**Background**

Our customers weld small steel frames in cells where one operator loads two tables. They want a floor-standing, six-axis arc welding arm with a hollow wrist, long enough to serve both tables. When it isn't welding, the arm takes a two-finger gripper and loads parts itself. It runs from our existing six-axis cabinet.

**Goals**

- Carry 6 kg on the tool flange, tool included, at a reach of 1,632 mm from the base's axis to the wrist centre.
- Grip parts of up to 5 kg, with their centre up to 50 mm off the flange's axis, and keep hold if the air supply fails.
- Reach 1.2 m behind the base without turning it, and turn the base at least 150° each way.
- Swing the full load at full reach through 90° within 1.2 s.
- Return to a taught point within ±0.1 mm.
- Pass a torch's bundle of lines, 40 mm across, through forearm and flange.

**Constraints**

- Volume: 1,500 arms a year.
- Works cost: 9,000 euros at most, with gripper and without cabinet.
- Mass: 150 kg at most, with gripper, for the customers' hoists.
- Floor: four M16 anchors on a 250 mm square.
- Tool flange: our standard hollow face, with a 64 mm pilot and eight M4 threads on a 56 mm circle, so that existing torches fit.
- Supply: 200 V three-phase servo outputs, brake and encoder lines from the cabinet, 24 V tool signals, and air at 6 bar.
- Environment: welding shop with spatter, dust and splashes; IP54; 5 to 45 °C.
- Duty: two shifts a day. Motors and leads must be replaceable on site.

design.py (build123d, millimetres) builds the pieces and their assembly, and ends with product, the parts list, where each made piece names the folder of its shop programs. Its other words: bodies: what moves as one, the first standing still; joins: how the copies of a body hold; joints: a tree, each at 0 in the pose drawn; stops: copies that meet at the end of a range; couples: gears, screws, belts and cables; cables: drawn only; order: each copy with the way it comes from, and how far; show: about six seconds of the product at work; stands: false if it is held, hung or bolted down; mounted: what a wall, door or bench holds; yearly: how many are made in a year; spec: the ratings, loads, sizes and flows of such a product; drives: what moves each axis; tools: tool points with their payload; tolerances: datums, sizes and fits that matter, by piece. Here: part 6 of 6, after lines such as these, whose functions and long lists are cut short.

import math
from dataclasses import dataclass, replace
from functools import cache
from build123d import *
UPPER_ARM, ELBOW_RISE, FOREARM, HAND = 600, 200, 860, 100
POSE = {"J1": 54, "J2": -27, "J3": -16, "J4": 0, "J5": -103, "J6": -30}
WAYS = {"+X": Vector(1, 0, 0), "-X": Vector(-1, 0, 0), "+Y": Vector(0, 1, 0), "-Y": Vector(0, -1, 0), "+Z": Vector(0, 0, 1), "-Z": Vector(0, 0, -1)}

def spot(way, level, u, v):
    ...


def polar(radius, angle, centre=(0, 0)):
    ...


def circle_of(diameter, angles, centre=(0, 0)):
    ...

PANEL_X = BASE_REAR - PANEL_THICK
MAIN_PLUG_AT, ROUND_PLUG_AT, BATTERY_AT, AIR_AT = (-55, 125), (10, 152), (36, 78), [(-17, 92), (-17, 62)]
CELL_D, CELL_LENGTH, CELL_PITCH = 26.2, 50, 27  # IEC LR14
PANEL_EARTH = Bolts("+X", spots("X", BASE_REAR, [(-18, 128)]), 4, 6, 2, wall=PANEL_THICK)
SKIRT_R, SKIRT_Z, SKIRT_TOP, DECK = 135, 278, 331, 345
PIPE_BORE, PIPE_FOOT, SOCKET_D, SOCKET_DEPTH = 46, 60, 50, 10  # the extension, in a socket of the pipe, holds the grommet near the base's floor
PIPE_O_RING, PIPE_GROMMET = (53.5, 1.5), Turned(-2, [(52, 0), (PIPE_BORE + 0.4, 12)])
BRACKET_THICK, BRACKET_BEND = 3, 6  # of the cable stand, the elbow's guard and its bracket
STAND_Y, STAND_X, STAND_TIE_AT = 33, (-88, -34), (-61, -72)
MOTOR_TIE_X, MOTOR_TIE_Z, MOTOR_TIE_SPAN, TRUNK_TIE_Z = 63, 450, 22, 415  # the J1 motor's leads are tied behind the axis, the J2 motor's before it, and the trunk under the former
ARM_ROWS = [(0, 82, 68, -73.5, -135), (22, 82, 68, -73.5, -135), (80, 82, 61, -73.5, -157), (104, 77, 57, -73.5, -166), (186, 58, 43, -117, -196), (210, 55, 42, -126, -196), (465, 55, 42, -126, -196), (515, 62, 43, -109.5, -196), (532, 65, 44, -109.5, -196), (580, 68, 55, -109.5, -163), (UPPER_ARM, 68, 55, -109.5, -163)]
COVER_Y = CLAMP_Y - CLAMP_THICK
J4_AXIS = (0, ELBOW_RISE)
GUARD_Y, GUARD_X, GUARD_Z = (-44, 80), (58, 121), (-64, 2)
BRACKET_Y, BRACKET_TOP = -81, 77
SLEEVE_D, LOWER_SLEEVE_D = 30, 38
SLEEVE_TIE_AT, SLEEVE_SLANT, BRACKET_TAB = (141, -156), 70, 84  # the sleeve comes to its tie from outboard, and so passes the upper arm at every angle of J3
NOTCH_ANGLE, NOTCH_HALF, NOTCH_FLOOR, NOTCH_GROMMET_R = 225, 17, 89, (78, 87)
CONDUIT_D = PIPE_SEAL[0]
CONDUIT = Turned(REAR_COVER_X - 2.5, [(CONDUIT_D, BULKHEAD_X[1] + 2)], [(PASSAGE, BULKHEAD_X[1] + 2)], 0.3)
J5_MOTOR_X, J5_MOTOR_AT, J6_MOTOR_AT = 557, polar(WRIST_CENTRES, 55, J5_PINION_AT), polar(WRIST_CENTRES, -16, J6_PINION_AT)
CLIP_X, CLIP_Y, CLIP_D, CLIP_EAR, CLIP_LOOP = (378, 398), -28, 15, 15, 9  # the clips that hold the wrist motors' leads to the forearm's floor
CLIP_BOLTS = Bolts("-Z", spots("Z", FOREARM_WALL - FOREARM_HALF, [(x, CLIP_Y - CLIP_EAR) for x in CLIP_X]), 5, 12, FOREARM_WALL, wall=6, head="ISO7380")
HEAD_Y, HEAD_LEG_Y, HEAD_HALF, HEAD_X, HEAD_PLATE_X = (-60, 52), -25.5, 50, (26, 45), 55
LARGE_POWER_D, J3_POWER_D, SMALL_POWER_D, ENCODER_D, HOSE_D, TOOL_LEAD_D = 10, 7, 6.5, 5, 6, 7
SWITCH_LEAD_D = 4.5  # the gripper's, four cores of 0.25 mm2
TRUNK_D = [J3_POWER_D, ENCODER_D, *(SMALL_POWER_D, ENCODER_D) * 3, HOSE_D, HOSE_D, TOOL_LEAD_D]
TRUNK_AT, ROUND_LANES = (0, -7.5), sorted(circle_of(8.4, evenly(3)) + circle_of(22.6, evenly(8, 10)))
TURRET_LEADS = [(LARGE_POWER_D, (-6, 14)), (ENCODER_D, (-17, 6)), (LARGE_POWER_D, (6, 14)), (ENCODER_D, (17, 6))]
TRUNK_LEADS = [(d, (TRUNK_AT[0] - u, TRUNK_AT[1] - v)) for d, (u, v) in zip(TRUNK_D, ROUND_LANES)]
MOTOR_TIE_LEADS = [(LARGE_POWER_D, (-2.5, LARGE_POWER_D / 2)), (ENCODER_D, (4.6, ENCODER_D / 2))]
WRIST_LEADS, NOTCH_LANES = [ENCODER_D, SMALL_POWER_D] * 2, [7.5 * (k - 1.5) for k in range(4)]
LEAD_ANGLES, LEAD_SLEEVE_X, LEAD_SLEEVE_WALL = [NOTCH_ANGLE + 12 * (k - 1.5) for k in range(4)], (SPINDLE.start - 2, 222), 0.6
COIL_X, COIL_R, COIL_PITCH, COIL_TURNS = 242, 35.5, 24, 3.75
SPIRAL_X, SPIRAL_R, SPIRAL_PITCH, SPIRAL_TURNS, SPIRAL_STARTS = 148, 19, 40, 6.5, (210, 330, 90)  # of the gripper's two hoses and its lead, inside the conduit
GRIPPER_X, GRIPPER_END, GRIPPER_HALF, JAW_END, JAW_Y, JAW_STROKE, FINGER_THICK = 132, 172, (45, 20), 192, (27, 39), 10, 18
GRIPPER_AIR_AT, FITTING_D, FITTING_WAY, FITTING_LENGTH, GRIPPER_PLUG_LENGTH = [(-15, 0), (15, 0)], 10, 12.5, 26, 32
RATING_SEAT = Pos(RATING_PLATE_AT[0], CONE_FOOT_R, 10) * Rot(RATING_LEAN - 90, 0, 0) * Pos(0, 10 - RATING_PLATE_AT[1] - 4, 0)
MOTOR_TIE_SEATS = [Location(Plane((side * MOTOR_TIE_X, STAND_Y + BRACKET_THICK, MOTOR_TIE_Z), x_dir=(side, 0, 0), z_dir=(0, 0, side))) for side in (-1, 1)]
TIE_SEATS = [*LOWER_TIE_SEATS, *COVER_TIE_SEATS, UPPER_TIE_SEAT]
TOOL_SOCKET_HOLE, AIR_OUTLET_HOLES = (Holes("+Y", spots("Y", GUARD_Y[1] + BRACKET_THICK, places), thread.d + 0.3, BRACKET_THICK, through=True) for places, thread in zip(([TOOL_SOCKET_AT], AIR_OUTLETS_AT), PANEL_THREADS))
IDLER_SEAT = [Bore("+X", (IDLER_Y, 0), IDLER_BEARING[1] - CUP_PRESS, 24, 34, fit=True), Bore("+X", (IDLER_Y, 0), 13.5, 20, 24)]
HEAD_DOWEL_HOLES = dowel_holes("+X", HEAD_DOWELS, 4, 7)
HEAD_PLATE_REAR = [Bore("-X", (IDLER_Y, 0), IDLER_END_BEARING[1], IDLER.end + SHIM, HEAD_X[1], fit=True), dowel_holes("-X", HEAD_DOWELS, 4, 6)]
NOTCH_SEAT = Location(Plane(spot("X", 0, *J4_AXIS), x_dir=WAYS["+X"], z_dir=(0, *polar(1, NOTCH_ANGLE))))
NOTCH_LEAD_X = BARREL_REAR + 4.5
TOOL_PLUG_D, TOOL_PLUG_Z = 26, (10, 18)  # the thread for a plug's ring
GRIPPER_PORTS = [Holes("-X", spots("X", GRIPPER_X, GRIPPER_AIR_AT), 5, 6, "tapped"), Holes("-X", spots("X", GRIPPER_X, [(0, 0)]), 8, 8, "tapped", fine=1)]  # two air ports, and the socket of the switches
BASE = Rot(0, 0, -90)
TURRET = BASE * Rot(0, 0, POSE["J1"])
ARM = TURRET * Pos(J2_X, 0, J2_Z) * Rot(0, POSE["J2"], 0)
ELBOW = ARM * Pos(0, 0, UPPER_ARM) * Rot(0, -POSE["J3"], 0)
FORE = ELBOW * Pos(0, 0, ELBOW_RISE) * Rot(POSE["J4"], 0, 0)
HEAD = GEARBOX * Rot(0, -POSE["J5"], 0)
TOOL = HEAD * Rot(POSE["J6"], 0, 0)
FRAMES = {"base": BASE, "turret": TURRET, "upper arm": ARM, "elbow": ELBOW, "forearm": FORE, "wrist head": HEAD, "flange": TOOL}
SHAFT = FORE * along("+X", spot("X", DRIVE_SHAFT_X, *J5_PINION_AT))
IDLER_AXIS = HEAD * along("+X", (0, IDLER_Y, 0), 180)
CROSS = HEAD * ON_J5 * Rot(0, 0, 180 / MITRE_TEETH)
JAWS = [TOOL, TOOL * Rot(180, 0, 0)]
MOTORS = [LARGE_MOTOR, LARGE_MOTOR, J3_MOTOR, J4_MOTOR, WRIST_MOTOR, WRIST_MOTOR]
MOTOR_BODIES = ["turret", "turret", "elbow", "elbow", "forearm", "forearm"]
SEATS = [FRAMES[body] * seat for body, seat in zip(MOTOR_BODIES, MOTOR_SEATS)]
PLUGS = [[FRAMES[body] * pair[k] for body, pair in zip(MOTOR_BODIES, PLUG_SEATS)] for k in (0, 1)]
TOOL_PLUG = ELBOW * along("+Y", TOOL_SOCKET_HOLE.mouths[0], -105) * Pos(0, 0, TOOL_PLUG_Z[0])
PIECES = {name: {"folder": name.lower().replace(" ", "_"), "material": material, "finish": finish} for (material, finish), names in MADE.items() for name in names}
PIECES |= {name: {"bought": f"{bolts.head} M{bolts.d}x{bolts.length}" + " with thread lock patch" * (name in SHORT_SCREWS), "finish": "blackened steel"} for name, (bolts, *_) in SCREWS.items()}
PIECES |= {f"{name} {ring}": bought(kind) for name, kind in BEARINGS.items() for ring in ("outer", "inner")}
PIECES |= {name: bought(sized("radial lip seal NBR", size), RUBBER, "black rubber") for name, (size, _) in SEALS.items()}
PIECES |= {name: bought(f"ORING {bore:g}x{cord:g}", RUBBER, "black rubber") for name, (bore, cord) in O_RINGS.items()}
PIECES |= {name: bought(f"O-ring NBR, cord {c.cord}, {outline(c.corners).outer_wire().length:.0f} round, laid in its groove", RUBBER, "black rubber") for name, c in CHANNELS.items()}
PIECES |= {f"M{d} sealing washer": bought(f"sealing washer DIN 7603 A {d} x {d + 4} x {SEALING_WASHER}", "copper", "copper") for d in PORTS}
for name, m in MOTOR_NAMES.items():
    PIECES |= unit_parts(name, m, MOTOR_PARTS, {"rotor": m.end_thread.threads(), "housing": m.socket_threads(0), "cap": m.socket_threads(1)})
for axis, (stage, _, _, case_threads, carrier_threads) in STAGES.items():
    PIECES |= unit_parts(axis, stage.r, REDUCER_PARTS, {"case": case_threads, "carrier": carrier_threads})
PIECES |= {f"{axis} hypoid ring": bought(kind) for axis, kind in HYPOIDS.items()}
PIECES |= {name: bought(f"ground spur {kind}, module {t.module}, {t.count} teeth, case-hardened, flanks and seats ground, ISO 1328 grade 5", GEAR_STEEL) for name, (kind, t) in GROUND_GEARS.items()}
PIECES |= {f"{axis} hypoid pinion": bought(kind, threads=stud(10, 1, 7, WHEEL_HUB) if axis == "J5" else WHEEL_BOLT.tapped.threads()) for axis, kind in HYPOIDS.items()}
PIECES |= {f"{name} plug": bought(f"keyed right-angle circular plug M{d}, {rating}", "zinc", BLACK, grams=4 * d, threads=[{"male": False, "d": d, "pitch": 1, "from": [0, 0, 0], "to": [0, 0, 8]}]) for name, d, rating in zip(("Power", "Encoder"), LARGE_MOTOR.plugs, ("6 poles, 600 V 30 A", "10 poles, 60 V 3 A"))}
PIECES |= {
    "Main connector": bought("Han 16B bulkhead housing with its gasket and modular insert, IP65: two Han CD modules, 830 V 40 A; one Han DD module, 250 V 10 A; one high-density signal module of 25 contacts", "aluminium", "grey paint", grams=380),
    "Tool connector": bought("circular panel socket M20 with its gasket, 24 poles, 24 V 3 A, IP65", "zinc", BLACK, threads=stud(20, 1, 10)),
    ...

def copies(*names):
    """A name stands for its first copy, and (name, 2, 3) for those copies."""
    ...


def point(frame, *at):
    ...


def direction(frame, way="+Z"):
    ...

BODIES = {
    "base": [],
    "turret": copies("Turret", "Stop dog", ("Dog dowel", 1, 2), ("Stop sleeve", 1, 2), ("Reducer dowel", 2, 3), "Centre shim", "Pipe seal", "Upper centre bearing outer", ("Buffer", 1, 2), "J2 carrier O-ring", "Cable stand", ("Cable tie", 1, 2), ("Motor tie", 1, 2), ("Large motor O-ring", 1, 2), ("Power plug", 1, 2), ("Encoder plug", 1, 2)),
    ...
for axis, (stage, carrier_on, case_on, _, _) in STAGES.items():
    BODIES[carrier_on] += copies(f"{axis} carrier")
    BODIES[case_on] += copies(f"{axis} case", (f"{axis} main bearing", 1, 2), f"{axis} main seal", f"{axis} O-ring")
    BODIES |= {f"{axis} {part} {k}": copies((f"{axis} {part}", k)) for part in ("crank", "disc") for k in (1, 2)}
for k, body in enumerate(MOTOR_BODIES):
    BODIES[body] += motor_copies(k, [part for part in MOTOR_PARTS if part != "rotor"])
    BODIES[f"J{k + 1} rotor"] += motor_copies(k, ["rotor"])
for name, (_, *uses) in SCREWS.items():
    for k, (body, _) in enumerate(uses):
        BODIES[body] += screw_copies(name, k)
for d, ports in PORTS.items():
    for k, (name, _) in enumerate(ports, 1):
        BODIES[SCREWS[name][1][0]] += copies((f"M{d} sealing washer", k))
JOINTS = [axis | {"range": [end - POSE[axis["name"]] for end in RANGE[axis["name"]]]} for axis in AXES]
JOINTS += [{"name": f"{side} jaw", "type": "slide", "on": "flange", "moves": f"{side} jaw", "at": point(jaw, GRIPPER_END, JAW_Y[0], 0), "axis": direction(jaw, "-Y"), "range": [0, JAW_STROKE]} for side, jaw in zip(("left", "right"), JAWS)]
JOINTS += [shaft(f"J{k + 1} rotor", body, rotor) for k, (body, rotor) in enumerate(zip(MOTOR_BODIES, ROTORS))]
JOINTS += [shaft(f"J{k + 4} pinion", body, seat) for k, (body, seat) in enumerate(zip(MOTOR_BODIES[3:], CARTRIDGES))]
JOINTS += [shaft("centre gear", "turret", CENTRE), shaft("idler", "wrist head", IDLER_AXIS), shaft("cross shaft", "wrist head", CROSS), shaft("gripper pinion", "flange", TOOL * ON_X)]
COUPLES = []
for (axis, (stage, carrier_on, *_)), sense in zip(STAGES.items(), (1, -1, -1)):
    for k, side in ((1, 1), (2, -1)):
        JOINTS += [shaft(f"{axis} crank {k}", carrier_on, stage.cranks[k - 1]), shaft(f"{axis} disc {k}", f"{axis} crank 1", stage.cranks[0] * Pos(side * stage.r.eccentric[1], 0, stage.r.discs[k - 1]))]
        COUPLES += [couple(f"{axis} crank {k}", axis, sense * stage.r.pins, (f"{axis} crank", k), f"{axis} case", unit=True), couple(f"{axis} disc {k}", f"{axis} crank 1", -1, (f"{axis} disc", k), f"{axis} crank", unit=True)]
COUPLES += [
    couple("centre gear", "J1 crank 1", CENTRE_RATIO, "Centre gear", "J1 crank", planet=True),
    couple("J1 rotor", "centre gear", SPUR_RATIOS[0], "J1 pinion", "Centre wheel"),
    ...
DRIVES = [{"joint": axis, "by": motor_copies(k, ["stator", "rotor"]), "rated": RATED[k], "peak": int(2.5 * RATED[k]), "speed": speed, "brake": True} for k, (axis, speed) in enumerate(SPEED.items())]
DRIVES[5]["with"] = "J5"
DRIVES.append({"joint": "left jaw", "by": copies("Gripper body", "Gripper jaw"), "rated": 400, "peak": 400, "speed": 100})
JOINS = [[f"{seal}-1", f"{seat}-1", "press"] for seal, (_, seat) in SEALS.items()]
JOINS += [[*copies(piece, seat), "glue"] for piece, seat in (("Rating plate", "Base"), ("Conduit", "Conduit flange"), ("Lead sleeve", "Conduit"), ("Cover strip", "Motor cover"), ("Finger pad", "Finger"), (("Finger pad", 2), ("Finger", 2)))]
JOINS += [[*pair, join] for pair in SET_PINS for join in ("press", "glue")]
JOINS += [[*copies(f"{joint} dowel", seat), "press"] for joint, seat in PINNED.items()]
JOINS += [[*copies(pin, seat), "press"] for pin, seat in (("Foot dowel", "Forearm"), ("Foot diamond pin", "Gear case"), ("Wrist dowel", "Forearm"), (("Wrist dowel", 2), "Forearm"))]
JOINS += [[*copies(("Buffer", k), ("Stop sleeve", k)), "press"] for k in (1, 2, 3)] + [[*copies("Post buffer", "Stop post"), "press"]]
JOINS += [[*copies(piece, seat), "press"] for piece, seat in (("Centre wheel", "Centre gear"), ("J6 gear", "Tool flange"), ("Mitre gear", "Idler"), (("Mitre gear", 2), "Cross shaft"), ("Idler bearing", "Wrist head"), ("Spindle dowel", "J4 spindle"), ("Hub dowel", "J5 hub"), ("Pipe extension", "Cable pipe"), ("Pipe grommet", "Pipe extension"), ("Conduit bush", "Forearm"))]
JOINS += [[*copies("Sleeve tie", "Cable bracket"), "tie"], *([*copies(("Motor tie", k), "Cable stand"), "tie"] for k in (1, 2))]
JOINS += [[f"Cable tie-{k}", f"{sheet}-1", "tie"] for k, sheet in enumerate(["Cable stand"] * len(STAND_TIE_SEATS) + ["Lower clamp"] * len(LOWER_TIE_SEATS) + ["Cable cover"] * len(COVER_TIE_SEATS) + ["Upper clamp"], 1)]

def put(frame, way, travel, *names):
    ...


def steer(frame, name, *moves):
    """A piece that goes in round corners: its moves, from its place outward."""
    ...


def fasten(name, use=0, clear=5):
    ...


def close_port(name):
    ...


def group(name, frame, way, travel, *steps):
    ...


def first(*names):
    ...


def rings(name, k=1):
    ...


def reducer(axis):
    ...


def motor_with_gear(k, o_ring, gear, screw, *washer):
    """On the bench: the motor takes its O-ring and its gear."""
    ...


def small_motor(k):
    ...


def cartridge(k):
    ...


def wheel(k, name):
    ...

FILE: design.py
def plug_in(k):
    return [put(PLUGS[j][k], "+Z", 12, (name, k + 1)) for j, name in enumerate(("Power plug", "Encoder plug"))]


ORDER = [
    first("Base"), put(BASE, "-Z", 15, "Floor O-ring"), put(BASE, "-Z", 15, "Floor plate"), fasten("Floor plate screw"), put(BASE, "+Z", 15, "Reducer dowel"),
    put(BASE, "-X", 10, "Earth washer"), fasten("Earth screw"), put(BASE * RATING_SEAT, "+Z", 10, "Rating plate"), put(BASE, "+Z", 15, "Inner base O-ring", "Outer base O-ring"),
    # J1
    *group("J1 reducer", BASE, "+Z", 170, first(*reducer("J1"), *rings("Lower centre bearing")), *group("cable pipe", BASE, "-Z", 150, first("Cable pipe"), put(BASE, "+Z", 135, "Pipe O-ring")), fasten("Pipe screw"), put(BASE, "-Z", 20, "Pipe extension")),
    fasten("J1 carrier bolt"), put(BASE, "+Z", 100, "J1 O-ring"), *group("centre gear", BASE, "+Z", 100, first("Centre gear"), put(BASE, "+Z", 30, "Centre wheel")), put(BASE, "+Z", 45, *rings("Upper centre bearing")), put(BASE, "+Z", 35, "Centre shim"),
    put(BASE, "+Z", 45, "Stop post"), fasten("Base stop bolt"), put(BASE, "+Z", 35, "Post buffer"), *close_port("J1 drain plug"),
    *group("turret", TURRET, "+Z", 130, first("Turret"), put(TURRET, "-Z", 45, ("Reducer dowel", 2)), *group("stop dog", TURRET, "-Z", 30, first("Stop dog"), put(TURRET, "+Z", 15, ("Dog dowel", 1, 2))), fasten("Turret stop bolt"), put(TURRET, "-Y", 20, ("Reducer dowel", 3), "J2 carrier O-ring")),
    fasten("J1 case bolt"), put(TURRET, "-Y", 20, ("Stop sleeve", 1, 2)), fasten("J2 buffer bolt"), put(TURRET, "-Y", 35, ("Buffer", 1, 2)), put(TURRET, "+Z", 20, "Pipe seal"), *close_port("J1 grease plug"), *close_port("J1 outlet plug"),
    *group("J1 motor", TURRET, "+Z", 70, *motor_with_gear(0, "Large motor O-ring", "J1 pinion", ["J1 pinion screw"], "J1 pinion washer")), fasten("J1 motor bolt"),
    # J2 and J3
    *group("upper arm", ARM, "-Y", 60, first("Upper arm"), put(ARM, "+Y", 15, ("Reducer dowel", 4, 5)), *group("J2 reducer", ARM, "+Y", 60, first(*reducer("J2")), put(ARM, "-Y", 40, "J2 O-ring")), fasten("J2 case bolt"), *group("J3 reducer", ARM, "+Y", 60, first(*reducer("J3")), put(ARM, "-Y", 40, "J3 O-ring")), fasten("J3 case bolt")),
    fasten("J2 carrier bolt"),
    *group("J2 motor", TURRET, "+Y", 150, *motor_with_gear(1, ("Large motor O-ring", 2), "J2 input gear", ["J2 draw bolt"])), fasten("J2 motor bolt"),
    *group("elbow", ELBOW, "+Y", 40, first("Elbow housing"), put(ELBOW, "-Y", 20, ("Stop sleeve", 3), ("Reducer dowel", 6), "J3 carrier O-ring"), fasten("J3 buffer bolt"), put(ELBOW, "-Y", 35, ("Buffer", 3))), fasten("J3 carrier bolt"),
    *group("J3 motor", ELBOW, "+Y", 160, *motor_with_gear(2, "J3 motor O-ring", "J3 input gear", ["J3 draw bolt"])), fasten("J3 motor bolt"),
    *close_port("J2 grease plug"), *close_port("J2 inlet plug"), *close_port("J3 grease plug"), *close_port("J3 inlet plug"),
    # J4
    put(ELBOW, "+X", 20, "J4 outer shim", "J4 retainer O-ring"), put(ELBOW, "+X", 20, *rings("J4 bearing")), put(ELBOW, "+X", 15, ("J4 outer shim", 2)),
    *group("J4 retainer", ELBOW, "+X", 20, first("J4 retainer"), put(ELBOW, "+X", 10, "J4 front seal")), fasten("J4 retainer screw"),
    *group("J4 spindle", FORE, "+X", 100, first("J4 spindle"), put(FORE, "+X", 55, "Spindle dowel")), put(FORE, "-X", 110, "J4 inner shim"), put(FORE, "-X", 100, "J4 hypoid ring"),
    *group(
        "forearm", FORE, "+X", 20, first("Forearm"), put(FORE, "+X", 15, ("Wrist dowel", 1, 2)), put(FORE, "-X", 10, "Inner forearm O-ring", "Outer forearm O-ring"), *(steer(FORE, f"Lead clip-{k}", (0, 0, 36), (428 - x, 0, 0), (0, -110, 0)) for k, x in enumerate(CLIP_X, 1)), fasten("Lead clip screw"),
        {"group": "conduit bush", "steps": [first("Conduit bush"), {"put": copies("Conduit liner"), "in_place": "wound"}, put(FORE, "-X", 12, "Conduit seal")]}, steer(FORE, "@conduit bush", (-7, 0, 0), (0, -170, 0)),
    ),
    fasten("Forearm bolt"),
    *cartridge(0), *wheel(0, "J4 wheel"), put(ELBOW, "-Z", 20, "J4 plate dowel", "J4 plate diamond pin"),
    *group("J4 motor plate", ELBOW, "-Z", 40, first("J4 motor plate"), put(ELBOW, "+Z", 10, "J4 plate O-ring"), *group("J4 motor", ELBOW, "-Z", 40, *small_motor(3)), fasten("J4 motor screw")), fasten("J4 plate screw"),
    *group("seal plate", ELBOW, "-X", 40, first("Seal plate"), put(ELBOW, "+X", 15, "J4 rear seal"), {"put": copies("Seal plate O-ring"), "from": direction(ELBOW, "+X"), "travel": 10}), fasten("Seal plate screw"),
    # The wrist motors' leads are sleeved to the conduit on the bench, and their coil is wound down on it to 65 across. It goes through the spindle's 68 and springs open in the forearm; the ends are clipped through the motor cover's opening.
    *group("conduit", ELBOW, "-X", 390, first("Conduit"), put(ELBOW, "-X", 170, "Lead sleeve")), put(ELBOW, "-X", 20, "Notch grommet", "Rear cover dowel", "Rear cover diamond pin"),
    put(ELBOW, "-X", 20, "Rear cover"), fasten("Rear cover screw"), put(ELBOW, "-X", 20, "Conduit flange"), fasten("Conduit screw"),
    put(ELBOW, "+Y", 15, "J4 sight glass"), *close_port("J4 drain plug"), *close_port("J4 fill plug"),
    # J5 and J6
    *group(
        "J5 drive", FORE, "+X", 280, first("Gear case"), *group("J5 motor", FORE, "-X", 60, *small_motor(4)), fasten("J5 motor screw"), put(FORE, "+X", 12, "Case dowel", "Case diamond pin"), put(FORE, "-Y", 15, "Grease nipple"),
        *group("drive shaft", FORE, "+X", 30, first("Case lid"), put(FORE, "-X", 10, *rings("Shaft bearing")), put(FORE, "-X", 10, "Lid O-ring"), put(FORE, "+X", 10, "Lid seal"), put(FORE, "+X", 30, "Drive shaft"), put(SHAFT, "+X", 8, ("Wheel key", 2)), put(SHAFT, "-Z", 20, "Bearing keeper"), *wheel(1, "Wrist wheel")), fasten("Case lid screw"), *close_port("Case lid plug"),
    ),
    # The gear case's screws draw its foot onto the pad, and get their full torque once the diamond pin is in.
    put(FORE, "-Y", 100, "Foot dowel"), fasten("Gear case screw"), put(FORE, "-Y", 100, "Foot diamond pin"),
    *group(
        "wrist gearbox", FORE, "+X", 130, first("Wrist gearbox"), put(FORE, "+Y", 15, "J5 outer shim", "Wrist O-ring"), put(FORE, "+Y", 15, *rings("J5 bearing")), put(FORE, "+Y", 10, ("J5 outer shim", 2)),
        *group("J5 retainer", FORE, "+Y", 15, first("J5 retainer"), put(FORE, "+Y", 10, "J5 seal")), fasten("J5 retainer screw"),
        *group("J5 hub", FORE, "+Y", 50, first("J5 hub"), put(HEAD, "+Y", 30, "Hub dowel"), put(HEAD, "+Y", 20, *rings("Cross bearing")), put(HEAD, "-Y", 15, "Cross spacer"), put(HEAD, "-Y", 12, *rings("Cross bearing", 2)), *group("cross shaft", HEAD, "+Y", 50, first("Cross shaft"), put(HEAD, "+Y", 15, "Mitre shim"), put(CROSS, "+X", 8, ("Mitre key", 2)), put(HEAD, "+Y", 15, ("Mitre gear", 2))), put(HEAD, "-Y", 25, "Cross shim"), put(CROSS, "+X", 8, "Cross key")),
        put(FORE, "-Y", 45, "J5 inner shim"), put(FORE, "-Y", 45, "J5 hypoid ring"), fasten("Ring screw"), *cartridge(1), put(FORE, "-X", 25, ("Thin nut", 3)), *cartridge(2), *wheel(2, ("Wrist wheel", 2)),
        *group("J6 motor plate", FORE, "-X", 40, first("J6 motor plate"), put(FORE, "+X", 10, "Shaft seal", "J6 plate O-ring")), fasten("J6 plate screw"), *group("J6 motor", FORE, "-X", 40, *small_motor(5)), fasten("J6 motor screw"),
    ),
    fasten("Wrist bolt"), fasten("Outer wrist bolt"),
    # While the idler is pressed in, its mitre gear lies on an anvil that reaches in through the open hub face.
    *group(
        "wrist head", HEAD, "+Y", 40, first("Wrist head"), put(HEAD, "+X", 25, "J6 rear seal"), put(HEAD, "+X", 25, "Idler bearing"), put(HEAD, "-Y", 35, "Mitre gear"), *group("idler", HEAD, "+X", 40, first("Idler"), put(IDLER_AXIS, "+X", 8, "Mitre key")), put(HEAD, "+X", 15, "Head dowel", "Head diamond pin", "Head O-ring"), put(HEAD, "-Y", 10, "Hub O-ring"),
        *group(
            "wrist nose", HEAD, "+X", 30, first("Tool flange"), put(HEAD, "-X", 60, *rings("J6 bearing")), put(HEAD, "-X", 55, "J6 shim"), put(HEAD, "-X", 60, "Wrist nose"),
            *group("head plate", HEAD, "-X", 35, first("Head plate"), put(HEAD, "+X", 10, "Nose O-ring"), put(HEAD, "-X", 10, "Idler shim"), put(HEAD, "-X", 10, *rings("Idler end bearing"))), fasten("Nose screw"),
            *group("nose cap", HEAD, "+X", 25, first("Nose cap"), put(HEAD, "+X", 10, "J6 front seal")), fasten("Nose cap screw"), put(HEAD, "-X", 50, "J6 gear"),
        ),
        fasten("Head plate screw"),
    ),
    fasten("Head bolt"), put(FORE, "-Y", 35, "J6 hypoid ring"), put(FORE, "-Y", 15, ("Wheel washer", 4)), fasten("Cross shaft screw"),
    *group("wrist cover", FORE, "-Y", 20, first("Wrist cover"), put(FORE, "+Y", 10, ("Wrist O-ring", 2))), fasten("Wrist cover screw"), put(FORE, "-Y", 12, "Wrist sight glass"),
    *close_port("Wrist outlet plug"), *close_port("Wrist inlet plug"), *close_port("Wrist vent plug"), *close_port("Nose plug"),
    # harness and covers. The other leads are pulled in before the wrist goes on; grease and oil are filled before the plugs
    steer(BASE, "Pipe grommet-1", (0, 0, -13), (-130, 0, 0)), put(BASE, "-X", 15, "Panel gasket"),
    *group(
        "connector panel", BASE, "-X", 60, first("Connector panel"), put(BASE, "-X", 20, "Main connector"), fasten("Main connector screw"), put(BASE, "-X", 15, "Tool connector"), put(BASE, "-X", 15, ("Air fitting", 1, 2)),
        put(BASE, "+X", 15, "Connector nut", ("Thin nut", 1, 2), "Earth terminal"), fasten("Panel earth screw"), put(BASE, "-X", 55, "Battery case"), fasten("Battery case screw"),
    ),
    fasten("Panel screw"), put(BASE, "-X", 55, ("Cell", 1, 2, 3, 4)), put(BASE, "-X", 15, "Battery lid"), fasten("Battery lid screw"),
    put(TURRET, "+Z", 220, "Cable stand"), fasten("Cable stand screw"), *plug_in(0), *plug_in(1), *plug_in(2),
    put(ARM, "-Y", 20, ("Spacer", 1, 2, 3, 4)), put(ARM, "-Y", 20, "Lower clamp", "Upper clamp"), put(ARM, "-Y", 30, "Cable cover"), fasten("Cable cover screw"),
    # The leads are tied to the stand with J1 at the middle of its range, where they run straight and side by side up the pipe.
    {"put": copies(("Cable tie", *range(1, len(TIE_SEATS) + 3)), ("Motor tie", 1, 2)), "in_place": "tied"},
    *group("elbow guard", ELBOW, "+X", 120, first("Elbow guard"), put(ELBOW, "+Y", 15, "Tool socket", ("Air fitting", 3, 4)), put(ELBOW, "-Y", 15, ("Connector nut", 2), ("Thin nut", 4, 5))),
    fasten("Guard screw"), put(ELBOW, "-Y", 170, "Cable bracket"), fasten("Bracket screw"), {"put": copies("Sleeve tie"), "in_place": "tied"},
    *group("motor cover", FORE, "-Y", 30, first("Motor cover"), put(FORE, "+Y", 35, "Cover strip")), fasten("Motor cover screw"), put(FORE, "-Y", 15, "Side gasket"), put(FORE, "-Y", 15, "Side cover"), fasten("Side cover screw"), fasten("Forearm plug"),
    # gripper
    put(TOOL, "+X", 12, "Tool dowel"),
    *group("gripper", TOOL, "+X", 20, first("Gripper body", ("Gripper jaw", 1, 2), "Gripper pinion"), put(TOOL, "-X", 10, ("Gripper fitting", 1, 2)), put(TOOL, "-X", 40, "Adapter"), fasten("Gripper screw"), put(TOOL, "-X", 45, "Gripper plug"), *(step for k, jaw in enumerate(JAWS) for step in (put(jaw, "+Y", 20, ("Finger", k + 1)), fasten("Finger screw", k), put(jaw, "-Y", 10, ("Finger pad", k + 1))))),
    fasten("Adapter screw"), put(TOOL_PLUG, "+Z", 12, "Tool plug"),
]


# ================================================================ harness
# The controller stands in a cabinet of its own. At the main connector it brings:
#   200 V three-phase from its six-axis amplifier: 25 A peak to J1 and to J2 (2.5 mm2), 12 A to J3 (0.75 mm2), 6 A each to J4, J5 and J6 (0.5 mm2);
#   90 V, 1.5 A for the brakes of J1 to J3 and 24 V, 1.5 A for those of J4 to J6, through its brake relays;
#   5 V, 2 A and a serial line for each of the six encoders; protective earth, which has a stud of its own on the panel and a screw of its own on the base.
# Its 51 contacts take 18 phases, six brake feeds and their two returns, four cores for each encoder, and the cells' plus; earth and the screens go through its frame.
# Each motor has one power lead (three phases, earth, and a brake pair of 0.25 mm2) and one encoder lead (5 V, serial pair, 6 V from the four cells in the base). All are screened.
# All leads and hoses are made for a torsion of 360 degrees a metre each way. J1 twists them from the grommet near the base's floor, up its axis and over an arch, to their ties on the cable stand; the arch gives them their slack.
# The tool connector brings 24 V, 1 A with eight inputs and eight outputs to the socket on the elbow, and two hoses bring air at 6 bar to the outlets beside it.
# From there the gripper has a lead for its two switches and two hoses of its own, which unplug at both ends and draw out through the passage.
# The three are heat-set in one loose spiral, which lies in the conduit and gives them the length for J4's and J6's twist together.
# The cabinet's 16 A breaker and its fuses protect every rail. Its two-channel stop circuit opens the amplifier's contactors and lets all six brakes close.
GROMMET_Z, COLUMNS = (PIPE_FOOT + PIPE_GROMMET.start, PIPE_FOOT + PIPE_GROMMET.end), TRUNK_D[::2]
ARCH_Z, TRUNK_ARCH_R, FLOOR_BEND_R = 500, 35, 32  # where the leads begin to arch over, and the radius of their turn under the grommet
FLAT_LANES = [(sum(COLUMNS[: k // 2]) + (COLUMNS[k // 2] - sum(COLUMNS)) / 2, (k % 2 - 0.5) * d) for k, d in enumerate(TRUNK_D)]
CLIP_LANES = [(0, 4.75), (-3.25, 0), (0, -4.75), (3.25, 0)]
CHANNEL_Y = (COVER_Y + ARM_ROWS[5][4]) / 2
# The trunk, from the cable stand to the elbow: body, point, heading, and "flat" where it is tied down in two rows.
DOWN_THE_STAND = [("turret", (STAND_TIE_AT[0], STAND_Y - 8, TRUNK_TIE_Z), "-Z", "flat"), ("turret", (STAND_TIE_AT[0], STAND_TIE_AT[1] - 4, DECK + 11), "-Y", "flat")]
LOWER_LOOP = [("turret", (-56, -118, 352), (0.2, -1, -0.15)), ("turret", (-8, -200, 312), (0.75, -0.55, -0.4)), ("turret", (98, -238, 318), (0.85, -0.1, 0.5)), ("turret", (150, -222, 428), (0, 0.2, 1)), ("upper arm", (3, -189, 82), (-0.1, 0.05, 1))]
UNDER_THE_COVER = [("upper arm", (0, -190, 128), (0, -0.25, 1), "flat"), ("upper arm", (0, CHANNEL_Y, 204), "+Z", "flat"), ("upper arm", (0, CHANNEL_Y, 512), "+Z", "flat"), ("upper arm", (-3, CHANNEL_Y, 540), (-0.26, 0, 1), "flat")]
SLEEVE_END, SLEEVE_WAY = Vector(*SLEEVE_TIE_AT, BRACKET_TOP + BRACKET_BEND + BRACKET_THICK + SLEEVE_D / 2), (*polar(1, SLEEVE_SLANT), 0)
UPPER_LOOP = [("upper arm", (-19, -205, 586), (-0.35, -0.2, 0.9)), ("upper arm", (-14, -240, 660), (0.45, -0.5, 0.7)), ("elbow", (79, -254, 114), (0.9, 0.45, 0)), ("elbow", SLEEVE_END + Vector(SLEEVE_WAY) * 4, SLEEVE_WAY)]
TRUNK = DOWN_THE_STAND + LOWER_LOOP + UNDER_THE_COVER + UPPER_LOOP


def way(body, at, heading, frame=None):
    return [body, point(frame or FRAMES[body], *at), direction(frame or FRAMES[body], heading)]


def half_turn(body, start, end, z, sense):
    """Half a circle between two places at the level z, above it (1) or below it (-1)."""
    middle, out = (Vector(*start, z) + Vector(*end, z)) / 2, (Vector(start) - Vector(end)) / 2
    up = Vector(0, 0, sense * out.length)
    return [way(body, middle + out * c + up * s, up * c - out * s) for c, s in circle_of(2, range(0, 181, 30))]


def through_pipe(down, at, over):
    """Down to the base's floor, up through the grommet and the pipe, and over the arch: three places in plan."""
    return [*half_turn("base", down, at, GROMMET_Z[0], -1), way("base", (*at, GROMMET_Z[1]), "+Z"), *half_turn("turret", at, over, ARCH_Z, 1)]


def trunk(lane):
    """One lead's way along the trunk, beside the others."""
    _, (x, y) = TRUNK_LEADS[lane]
    side, ways = Vector(direction(TURRET, "+X")), through_pipe((x, 2 * (TRUNK_AT[1] - FLOOR_BEND_R) - y), (x, y), (2 * (TRUNK_AT[0] - TRUNK_ARCH_R) - x, y))
    for body, at, heading, *flat in TRUNK:
        _, centre, ahead = way(body, at, heading)
        across = Vector(direction(FRAMES[body], "+X"))
        side = across * math.copysign(1, across.dot(side)) if flat else side
        side = (side - Vector(ahead) * side.dot(Vector(ahead))).normalized()
        u, v = (FLAT_LANES if flat else ROUND_LANES)[lane]
        ways.append([body, list(Vector(centre) + side * u + Vector(ahead).cross(side) * v), ahead])
    return ways

def pin(k):
    """Where lead k leaves the back of the main connector."""
    return way("base", (PANEL_X + 14, MAIN_PLUG_AT[0] + 11 * (k % 3 - 1), MAIN_PLUG_AT[1] + 33 - 15 * (k // 3)), "+X")


def plug(axis, k):
    size = MOTORS[axis].plugs[k]
    return way(MOTOR_BODIES[axis], (1.5 * size, 0, 13 + size / 2), "-X", PLUGS[k][axis])


def flat_plug(axis, k, offset, heading):
    return way(MOTOR_BODIES[axis], MOTORS[axis].socket_at(k) + offset, heading, SEATS[axis])


def to_the_stand(k, beside, heading):
    """A lead of the J1 or J2 motor: by a place beside the pipe, through it, and down to its tie, which keeps J1's twist off the plug."""
    (_, (x, y)), (_, tied) = TURRET_LEADS[k], MOTOR_TIE_LEADS[k % 2]
    tie = (MOTOR_TIE_SEATS[k // 2] * Pos(*tied)).position
    return [pin(k), way("base", beside, heading), *through_pipe((x, y + 2 * FLOOR_BEND_R), (x, y), (tie.X, tie.Y)), way("turret", tie - (0, 0, 4), "-Z")]


def turn_back(shift):
    """From the end of the sleeve, round toward the back of the elbow."""
    return [way("elbow", (151, -108 + shift, 113 - shift), (0, 1, 0.4)), way("elbow", (122, -80 + shift, 122 - shift), "-X")]


def through_j4(k):
    """Through the notch behind the barrel, and along the conduit in their sleeve."""
    angle, r, bend = LEAD_ANGLES[k], (CONDUIT_D + WRIST_LEADS[k]) / 2, 3 * SMALL_POWER_D
    ways = [way("elbow", (NOTCH_LEAD_X, -NOTCH_LANES[k], r), "-Z", ELBOW * NOTCH_SEAT) for r in (NOTCH_GROMMET_R[1] + 2, NOTCH_GROMMET_R[0] - 2)]
    ways += [way("elbow", (NOTCH_LEAD_X, *polar(r + bend, angle, J4_AXIS)), (0, *polar(-1, angle)))]
    return [*turn_back(4.2 * (k - 1.5)), *ways, *(way("elbow", (x, *polar(r, angle, J4_AXIS)), "+X") for x in (NOTCH_LEAD_X + bend, LEAD_SLEEVE_X[1]))]


def coil(k):
    """Round the conduit beside the other three, in steps of an eighth of a turn."""
    steps, ways = round(8 * COIL_TURNS), []
    for j in range(steps + 1):
        angle, (body, centre) = NOTCH_ANGLE - 45 * (j + 1), ("elbow", J4_AXIS) if j < steps / 2 else ("forearm", (0, 0))
        ways.append(way(body, (COIL_X + COIL_PITCH * (j / 8 + k / 4), *polar(COIL_R, angle, centre)), (COIL_PITCH / math.tau, *polar(COIL_R, angle - 90))))
    return ways


def to_the_wrist_motors(k, y, z):
    """Through both clips, and up behind the J5 motor to a lane (y, z) over it."""
    clip = Vector(0, CLIP_Y, CLIP_BOLTS.joint[0].Z + CLIP_LOOP) + Vector(0, *CLIP_LANES[k])
    lane, bend = Vector(0, y, z), 22
    up, rise = (lane - clip).normalized(), Vector(CLIP_X[1] + 5 + bend, 0, 0)
    ways = [way("forearm", clip + (x, 0, 0), "+X") for x in (CLIP_X[0], rise.X - bend)]
    return [*through_j4(k), *coil(k), *ways, way("forearm", rise + clip + up * bend, up), way("forearm", rise + lane - up * bend, up), way("forearm", rise + lane + (bend, 0, 0), "+X")]


def over_the_shelf(k):
    return [*turn_back(4 * k - 6), way("elbow", (44 - 7 * k, -20, 100), (-0.25, 1, -0.1))]


def to_the_outlets(k):
    """Over the shelf and down behind the guard, into the back of an air outlet (0, 1) or of the tool socket (2)."""
    x, _, z = (*AIR_OUTLET_HOLES.mouths, *TOOL_SOCKET_HOLE.mouths)[k]
    y = GUARD_Y[1] + BRACKET_THICK - (9, 9, 10)[k]
    ways = [way("elbow", (42 - 7.5 * k, -20, 108), (-0.2, 1, -0.1)), way("elbow", (43 - 7.5 * k, 60, 76), (0.1, -0.1, -1))]
    if k < 2:
        ways += [way("elbow", (57 - 7 * k, 52, 30), (0.6, -0.3, -1)), way("elbow", (x - 32, 38, z + 12), (0.7, -0.1, -0.7))]  # between the J3 and J4 motors
    else:
        ways += [way("elbow", (x - 36, 42, z + 12), (0.85, -0.1, -0.5))]
    return [*turn_back(5 * k - 10), *ways, way("elbow", (x, y, z), "+Y")]


def spiral(k):
    """Inside the conduit beside the other two, in steps of an eighth of a turn. At each end it runs out straight, over one pitch and a quarter of a turn."""
    steps, first = round(8 * SPIRAL_TURNS), SPIRAL_STARTS[k] + 90
    at = lambda pitches, angle, radius: way("elbow", (SPIRAL_X + SPIRAL_PITCH * pitches, *polar(SPIRAL_R, angle, J4_AXIS)), (SPIRAL_PITCH / math.tau, *polar(radius, angle + 90)))
    return [at(-1, first - 90, 0), *(at(j / 8, first + 45 * j, SPIRAL_R) for j in range(steps + 1)), at(SPIRAL_TURNS + 1, first + 45 * steps + 90, 0)]


def to_the_gripper(k):
    """The tool's own hoses (0, 1) and lead (2): round the back of the elbow, and through conduit, forearm and flange.
    Nothing holds them between their two ends, so J4 and J6 twist them over their whole length."""
    _, y, z = (*GRIPPER_PORTS[0].mouths, *GRIPPER_PORTS[1].mouths)[k]
    lane, end = y / 2, GRIPPER_X - (FITTING_LENGTH, FITTING_LENGTH, GRIPPER_PLUG_LENGTH)[k]
    if k < 2:
        x, side, level = AIR_OUTLET_HOLES.mouths[k]
        ways = [way("elbow", (x, side + 22, level), "+Y"), way("elbow", (x + 12, side + 48 + 8 * k, 20), "+Z")]
    else:
        ways = [way("elbow", (1.5 * TOOL_PLUG_D, 0, 13 + TOOL_PLUG_D / 2), "+X", TOOL_PLUG)]
    ways += [way("elbow", (60 + lane, 118, 160 - lane), (-0.65, -0.3, 0.7)), way("elbow", (14 + lane, 44, ELBOW_RISE), "-Y"), way("elbow", (CONDUIT.start, lane, ELBOW_RISE), "+X")]
    return [*ways, *spiral(k), way("forearm", (CONDUIT.end + 60, 4 + lane, z), "+X"), way("flange", (HEAD_X[1], lane, z), "+X"), way("flange", (end, y, z), "+X")]


def lead(d, *ways, finish="black rubber"):
    return {"d": d, "finish": finish, "through": list(ways)}


CABLES = [
    lead(LARGE_POWER_D, *to_the_stand(0, (-25, 41, 113), (0.3, 0.6, -0.7)), way("turret", (-68, 57, 415), (-0.4, 0.8, -0.5)), way("turret", (-86, 93, 420), (-0.3, 0.7, 0.7)), plug(0, 0)),  # J1 power
    lead(ENCODER_D, *to_the_stand(1, (-38, 25, 97), (0.5, 0.6, -0.6)), way("turret", (-83, 56, 422), (-0.8, 0.7, 0)), way("turret", (-106, 65, 474), (0.2, -0.3, 0.9)), plug(0, 1)),  # J1 encoder
    lead(LARGE_POWER_D, *to_the_stand(2, (-23, 33, 132), (0.4, 0.6, -0.7)), way("turret", (73, 89, 369), (0, 1, -0.3)), plug(1, 0)),  # J2 power
    lead(ENCODER_D, *to_the_stand(3, (-40, -33, 144), (-0.1, 0.9, -0.4)), way("turret", (82, 78, 416), (-0.2, 1, -0.1)), way("turret", (95, 124, 402), (0.3, 0.9, -0.3)), plug(1, 1)),  # J2 encoder
    lead(J3_POWER_D, pin(4), *trunk(0), *over_the_shelf(3), way("elbow", (-16, 150, 96), (-0.9, 0.2, -0.2)), way("elbow", (-71.5, 84, 72), (0, -0.7, -0.7)), plug(2, 0)),  # J3 power
    lead(ENCODER_D, pin(5), *trunk(1), *over_the_shelf(2), way("elbow", (-4, 164, 74), (-0.9, 0.2, -0.3)), way("elbow", (-63, 118, 52), (0, -0.7, -0.7)), plug(2, 1)),  # J3 encoder
    lead(SMALL_POWER_D, pin(6), *trunk(2), *over_the_shelf(0), way("elbow", (42, 64, 62), (0.1, 0.1, -1)), way("elbow", (70, 62, 2), (0.4, -0.3, -0.8)), flat_plug(3, 0, (9, 0, 0), "-X")),  # J4 power
    lead(ENCODER_D, pin(7), *trunk(3), *over_the_shelf(1), way("elbow", (37, 71, 62), (0.15, 0.1, -1)), way("elbow", (66, 66, -16), (0.4, -0.3, -0.8)), flat_plug(3, 1, (9, 0, 0), "-X")),  # J4 encoder
    lead(SMALL_POWER_D, pin(8), *trunk(4), *to_the_wrist_motors(3, -47, 33), way("forearm", (468, -47, 33), "+X"), flat_plug(4, 0, (5, -6, 0), "+Y")),  # J5 power
    lead(ENCODER_D, pin(9), way("base", (-52, -56, 116), (0.8, 0.5, -0.3)), *trunk(5), *to_the_wrist_motors(2, J5_MOTOR_AT[0], 30), flat_plug(4, 1, (5, 0, -8), "+Z")),  # J5 encoder
    lead(SMALL_POWER_D, pin(10), *trunk(6), *to_the_wrist_motors(1, -86, 33), way("forearm", (560, -86, 33), "+X"), way("forearm", (634, -100, 36), "+X"), flat_plug(5, 0, (5, -6, 0), "+Y")),  # J6 power
    lead(ENCODER_D, pin(11), *trunk(7), *to_the_wrist_motors(0, -93, 32), way("forearm", (582, -93, 32), "+X"), flat_plug(5, 1, (5, 0, -8), "+Z")),  # J6 encoder
    lead(HOSE_D, way("base", (PANEL_X + 9, *AIR_AT[0]), "+X"), *trunk(8), *to_the_outlets(0)),  # upper air hose
    lead(HOSE_D, way("base", (PANEL_X + 9, *AIR_AT[1]), "+X"), way("base", (-20, -71, 81), (0.7, -0.5, -0.5)), *trunk(9), *to_the_outlets(1)),  # lower air hose
    lead(TOOL_LEAD_D, way("base", (PANEL_X + 10, *ROUND_PLUG_AT), "+X"), way("base", (-47, -32, 107), (0.5, -0.6, -0.7)), *trunk(10), *to_the_outlets(2)),  # tool lead
    *(lead(d, *to_the_gripper(k)) for k, d in enumerate((HOSE_D, HOSE_D, SWITCH_LEAD_D))),  # the gripper's hoses and lead
    lead(4, way("base", (PANEL_X + CELL_LENGTH - 3, *BATTERY_AT), "+X"), way("base", (-37, 21, 79), (0.2, -1, 0)), way("base", (PANEL_X + 14, MAIN_PLUG_AT[0], MAIN_PLUG_AT[1] - 33), "-X")),  # battery lead
    lead(3.5, way("base", (PANEL_X + 14, MAIN_PLUG_AT[0] + 11, MAIN_PLUG_AT[1] - 33), "+X"), way("base", (PANEL_X + 26, -32, 110), (0, 0.5, 0.8)), way("base", PANEL_EARTH.joint[0] + (2, -4, 0), (-0.4, 0.9, 0)), finish="green plastic"),  # earth wire
    *(lead(d, *(way(*entry) for entry in loop), finish=finish) for d, loop, finish in ((LOWER_SLEEVE_D, LOWER_LOOP, "#5a5c60 rubber"), (SLEEVE_D, UPPER_LOOP, "#2c2d2f rubber"))),  # sleeves
]

# The idler's two seats lie in two pieces. Each is bored in one set-up with its dowel holes, and is measured from them.
IDLER_POSITION = 0.02


def idler_seat(seat, dowels):
    """Datums: the joint face and both dowel holes."""
    pins = [list(mouth - WAYS[dowels.way] * (dowels.depth / 2)) for mouth in dowels.mouths]
    places = [list(spot(seat.way, (seat.top + seat.floor) / 2, *seat.centre)), *pins]
    return {"datums": [[HEAD_X[1], 0, HEAD_HALF - 4], *pins], "features": [{"at": at, "size": "H6", "position": IDLER_POSITION, "ra": 0.8} for at in places]}


TOLERANCES = {"Wrist head": idler_seat(IDLER_SEAT[0], HEAD_DOWEL_HOLES), "Head plate": idler_seat(*HEAD_PLATE_REAR)}

product = {
    "name": "Six-axis long-reach arc welding arm",
    "yearly": 1500,
    "pieces": PIECES,
    "bodies": BODIES,
    "joins": JOINS,
    "joints": JOINTS,
    "stops": [{"joint": f"{side} jaw", "at": end, "between": copies(("Gripper jaw", k), "Gripper body")} for k, side in ((1, "left"), (2, "right")) for end in (0, JAW_STROKE)],
    "couples": COUPLES,
    "drives": DRIVES,
    "tools": [{"on": "Tool flange-1", "at": point(TOOL, HAND, 0, 0), "payload_kg": 6}],
    "cables": CABLES,
    "order": ORDER,
    "tolerances": TOLERANCES,
    "show": [
        {"move": {"J1": -45, "J2": 62, "J3": 22, "J5": 40, "J6": -20}, "seconds": 1.5},
        {"move": {"left jaw": JAW_STROKE}, "seconds": 0.4},
        {"move": {"J1": 10, "J2": 20, "J3": 25, "J4": 60, "J5": 60, "J6": 120}, "seconds": 1.3},
        {"move": {"J1": 55, "J2": 55, "J3": 20, "J4": -40, "J5": 35, "J6": -110}, "seconds": 1.3},
        {"move": {"left jaw": 0}, "seconds": 0.4},
        {"move": {axis: 0 for axis in POSE}, "seconds": 1.4},
    ],
    "stands": False,
    "mounted": ["Base-1"],
    "spec": {"grams": 136000, "volts": 200, "ip": 54, "mates": [["Tool flange-1", "PCD 56"], ["Base-1", "holes 250"]]},
}
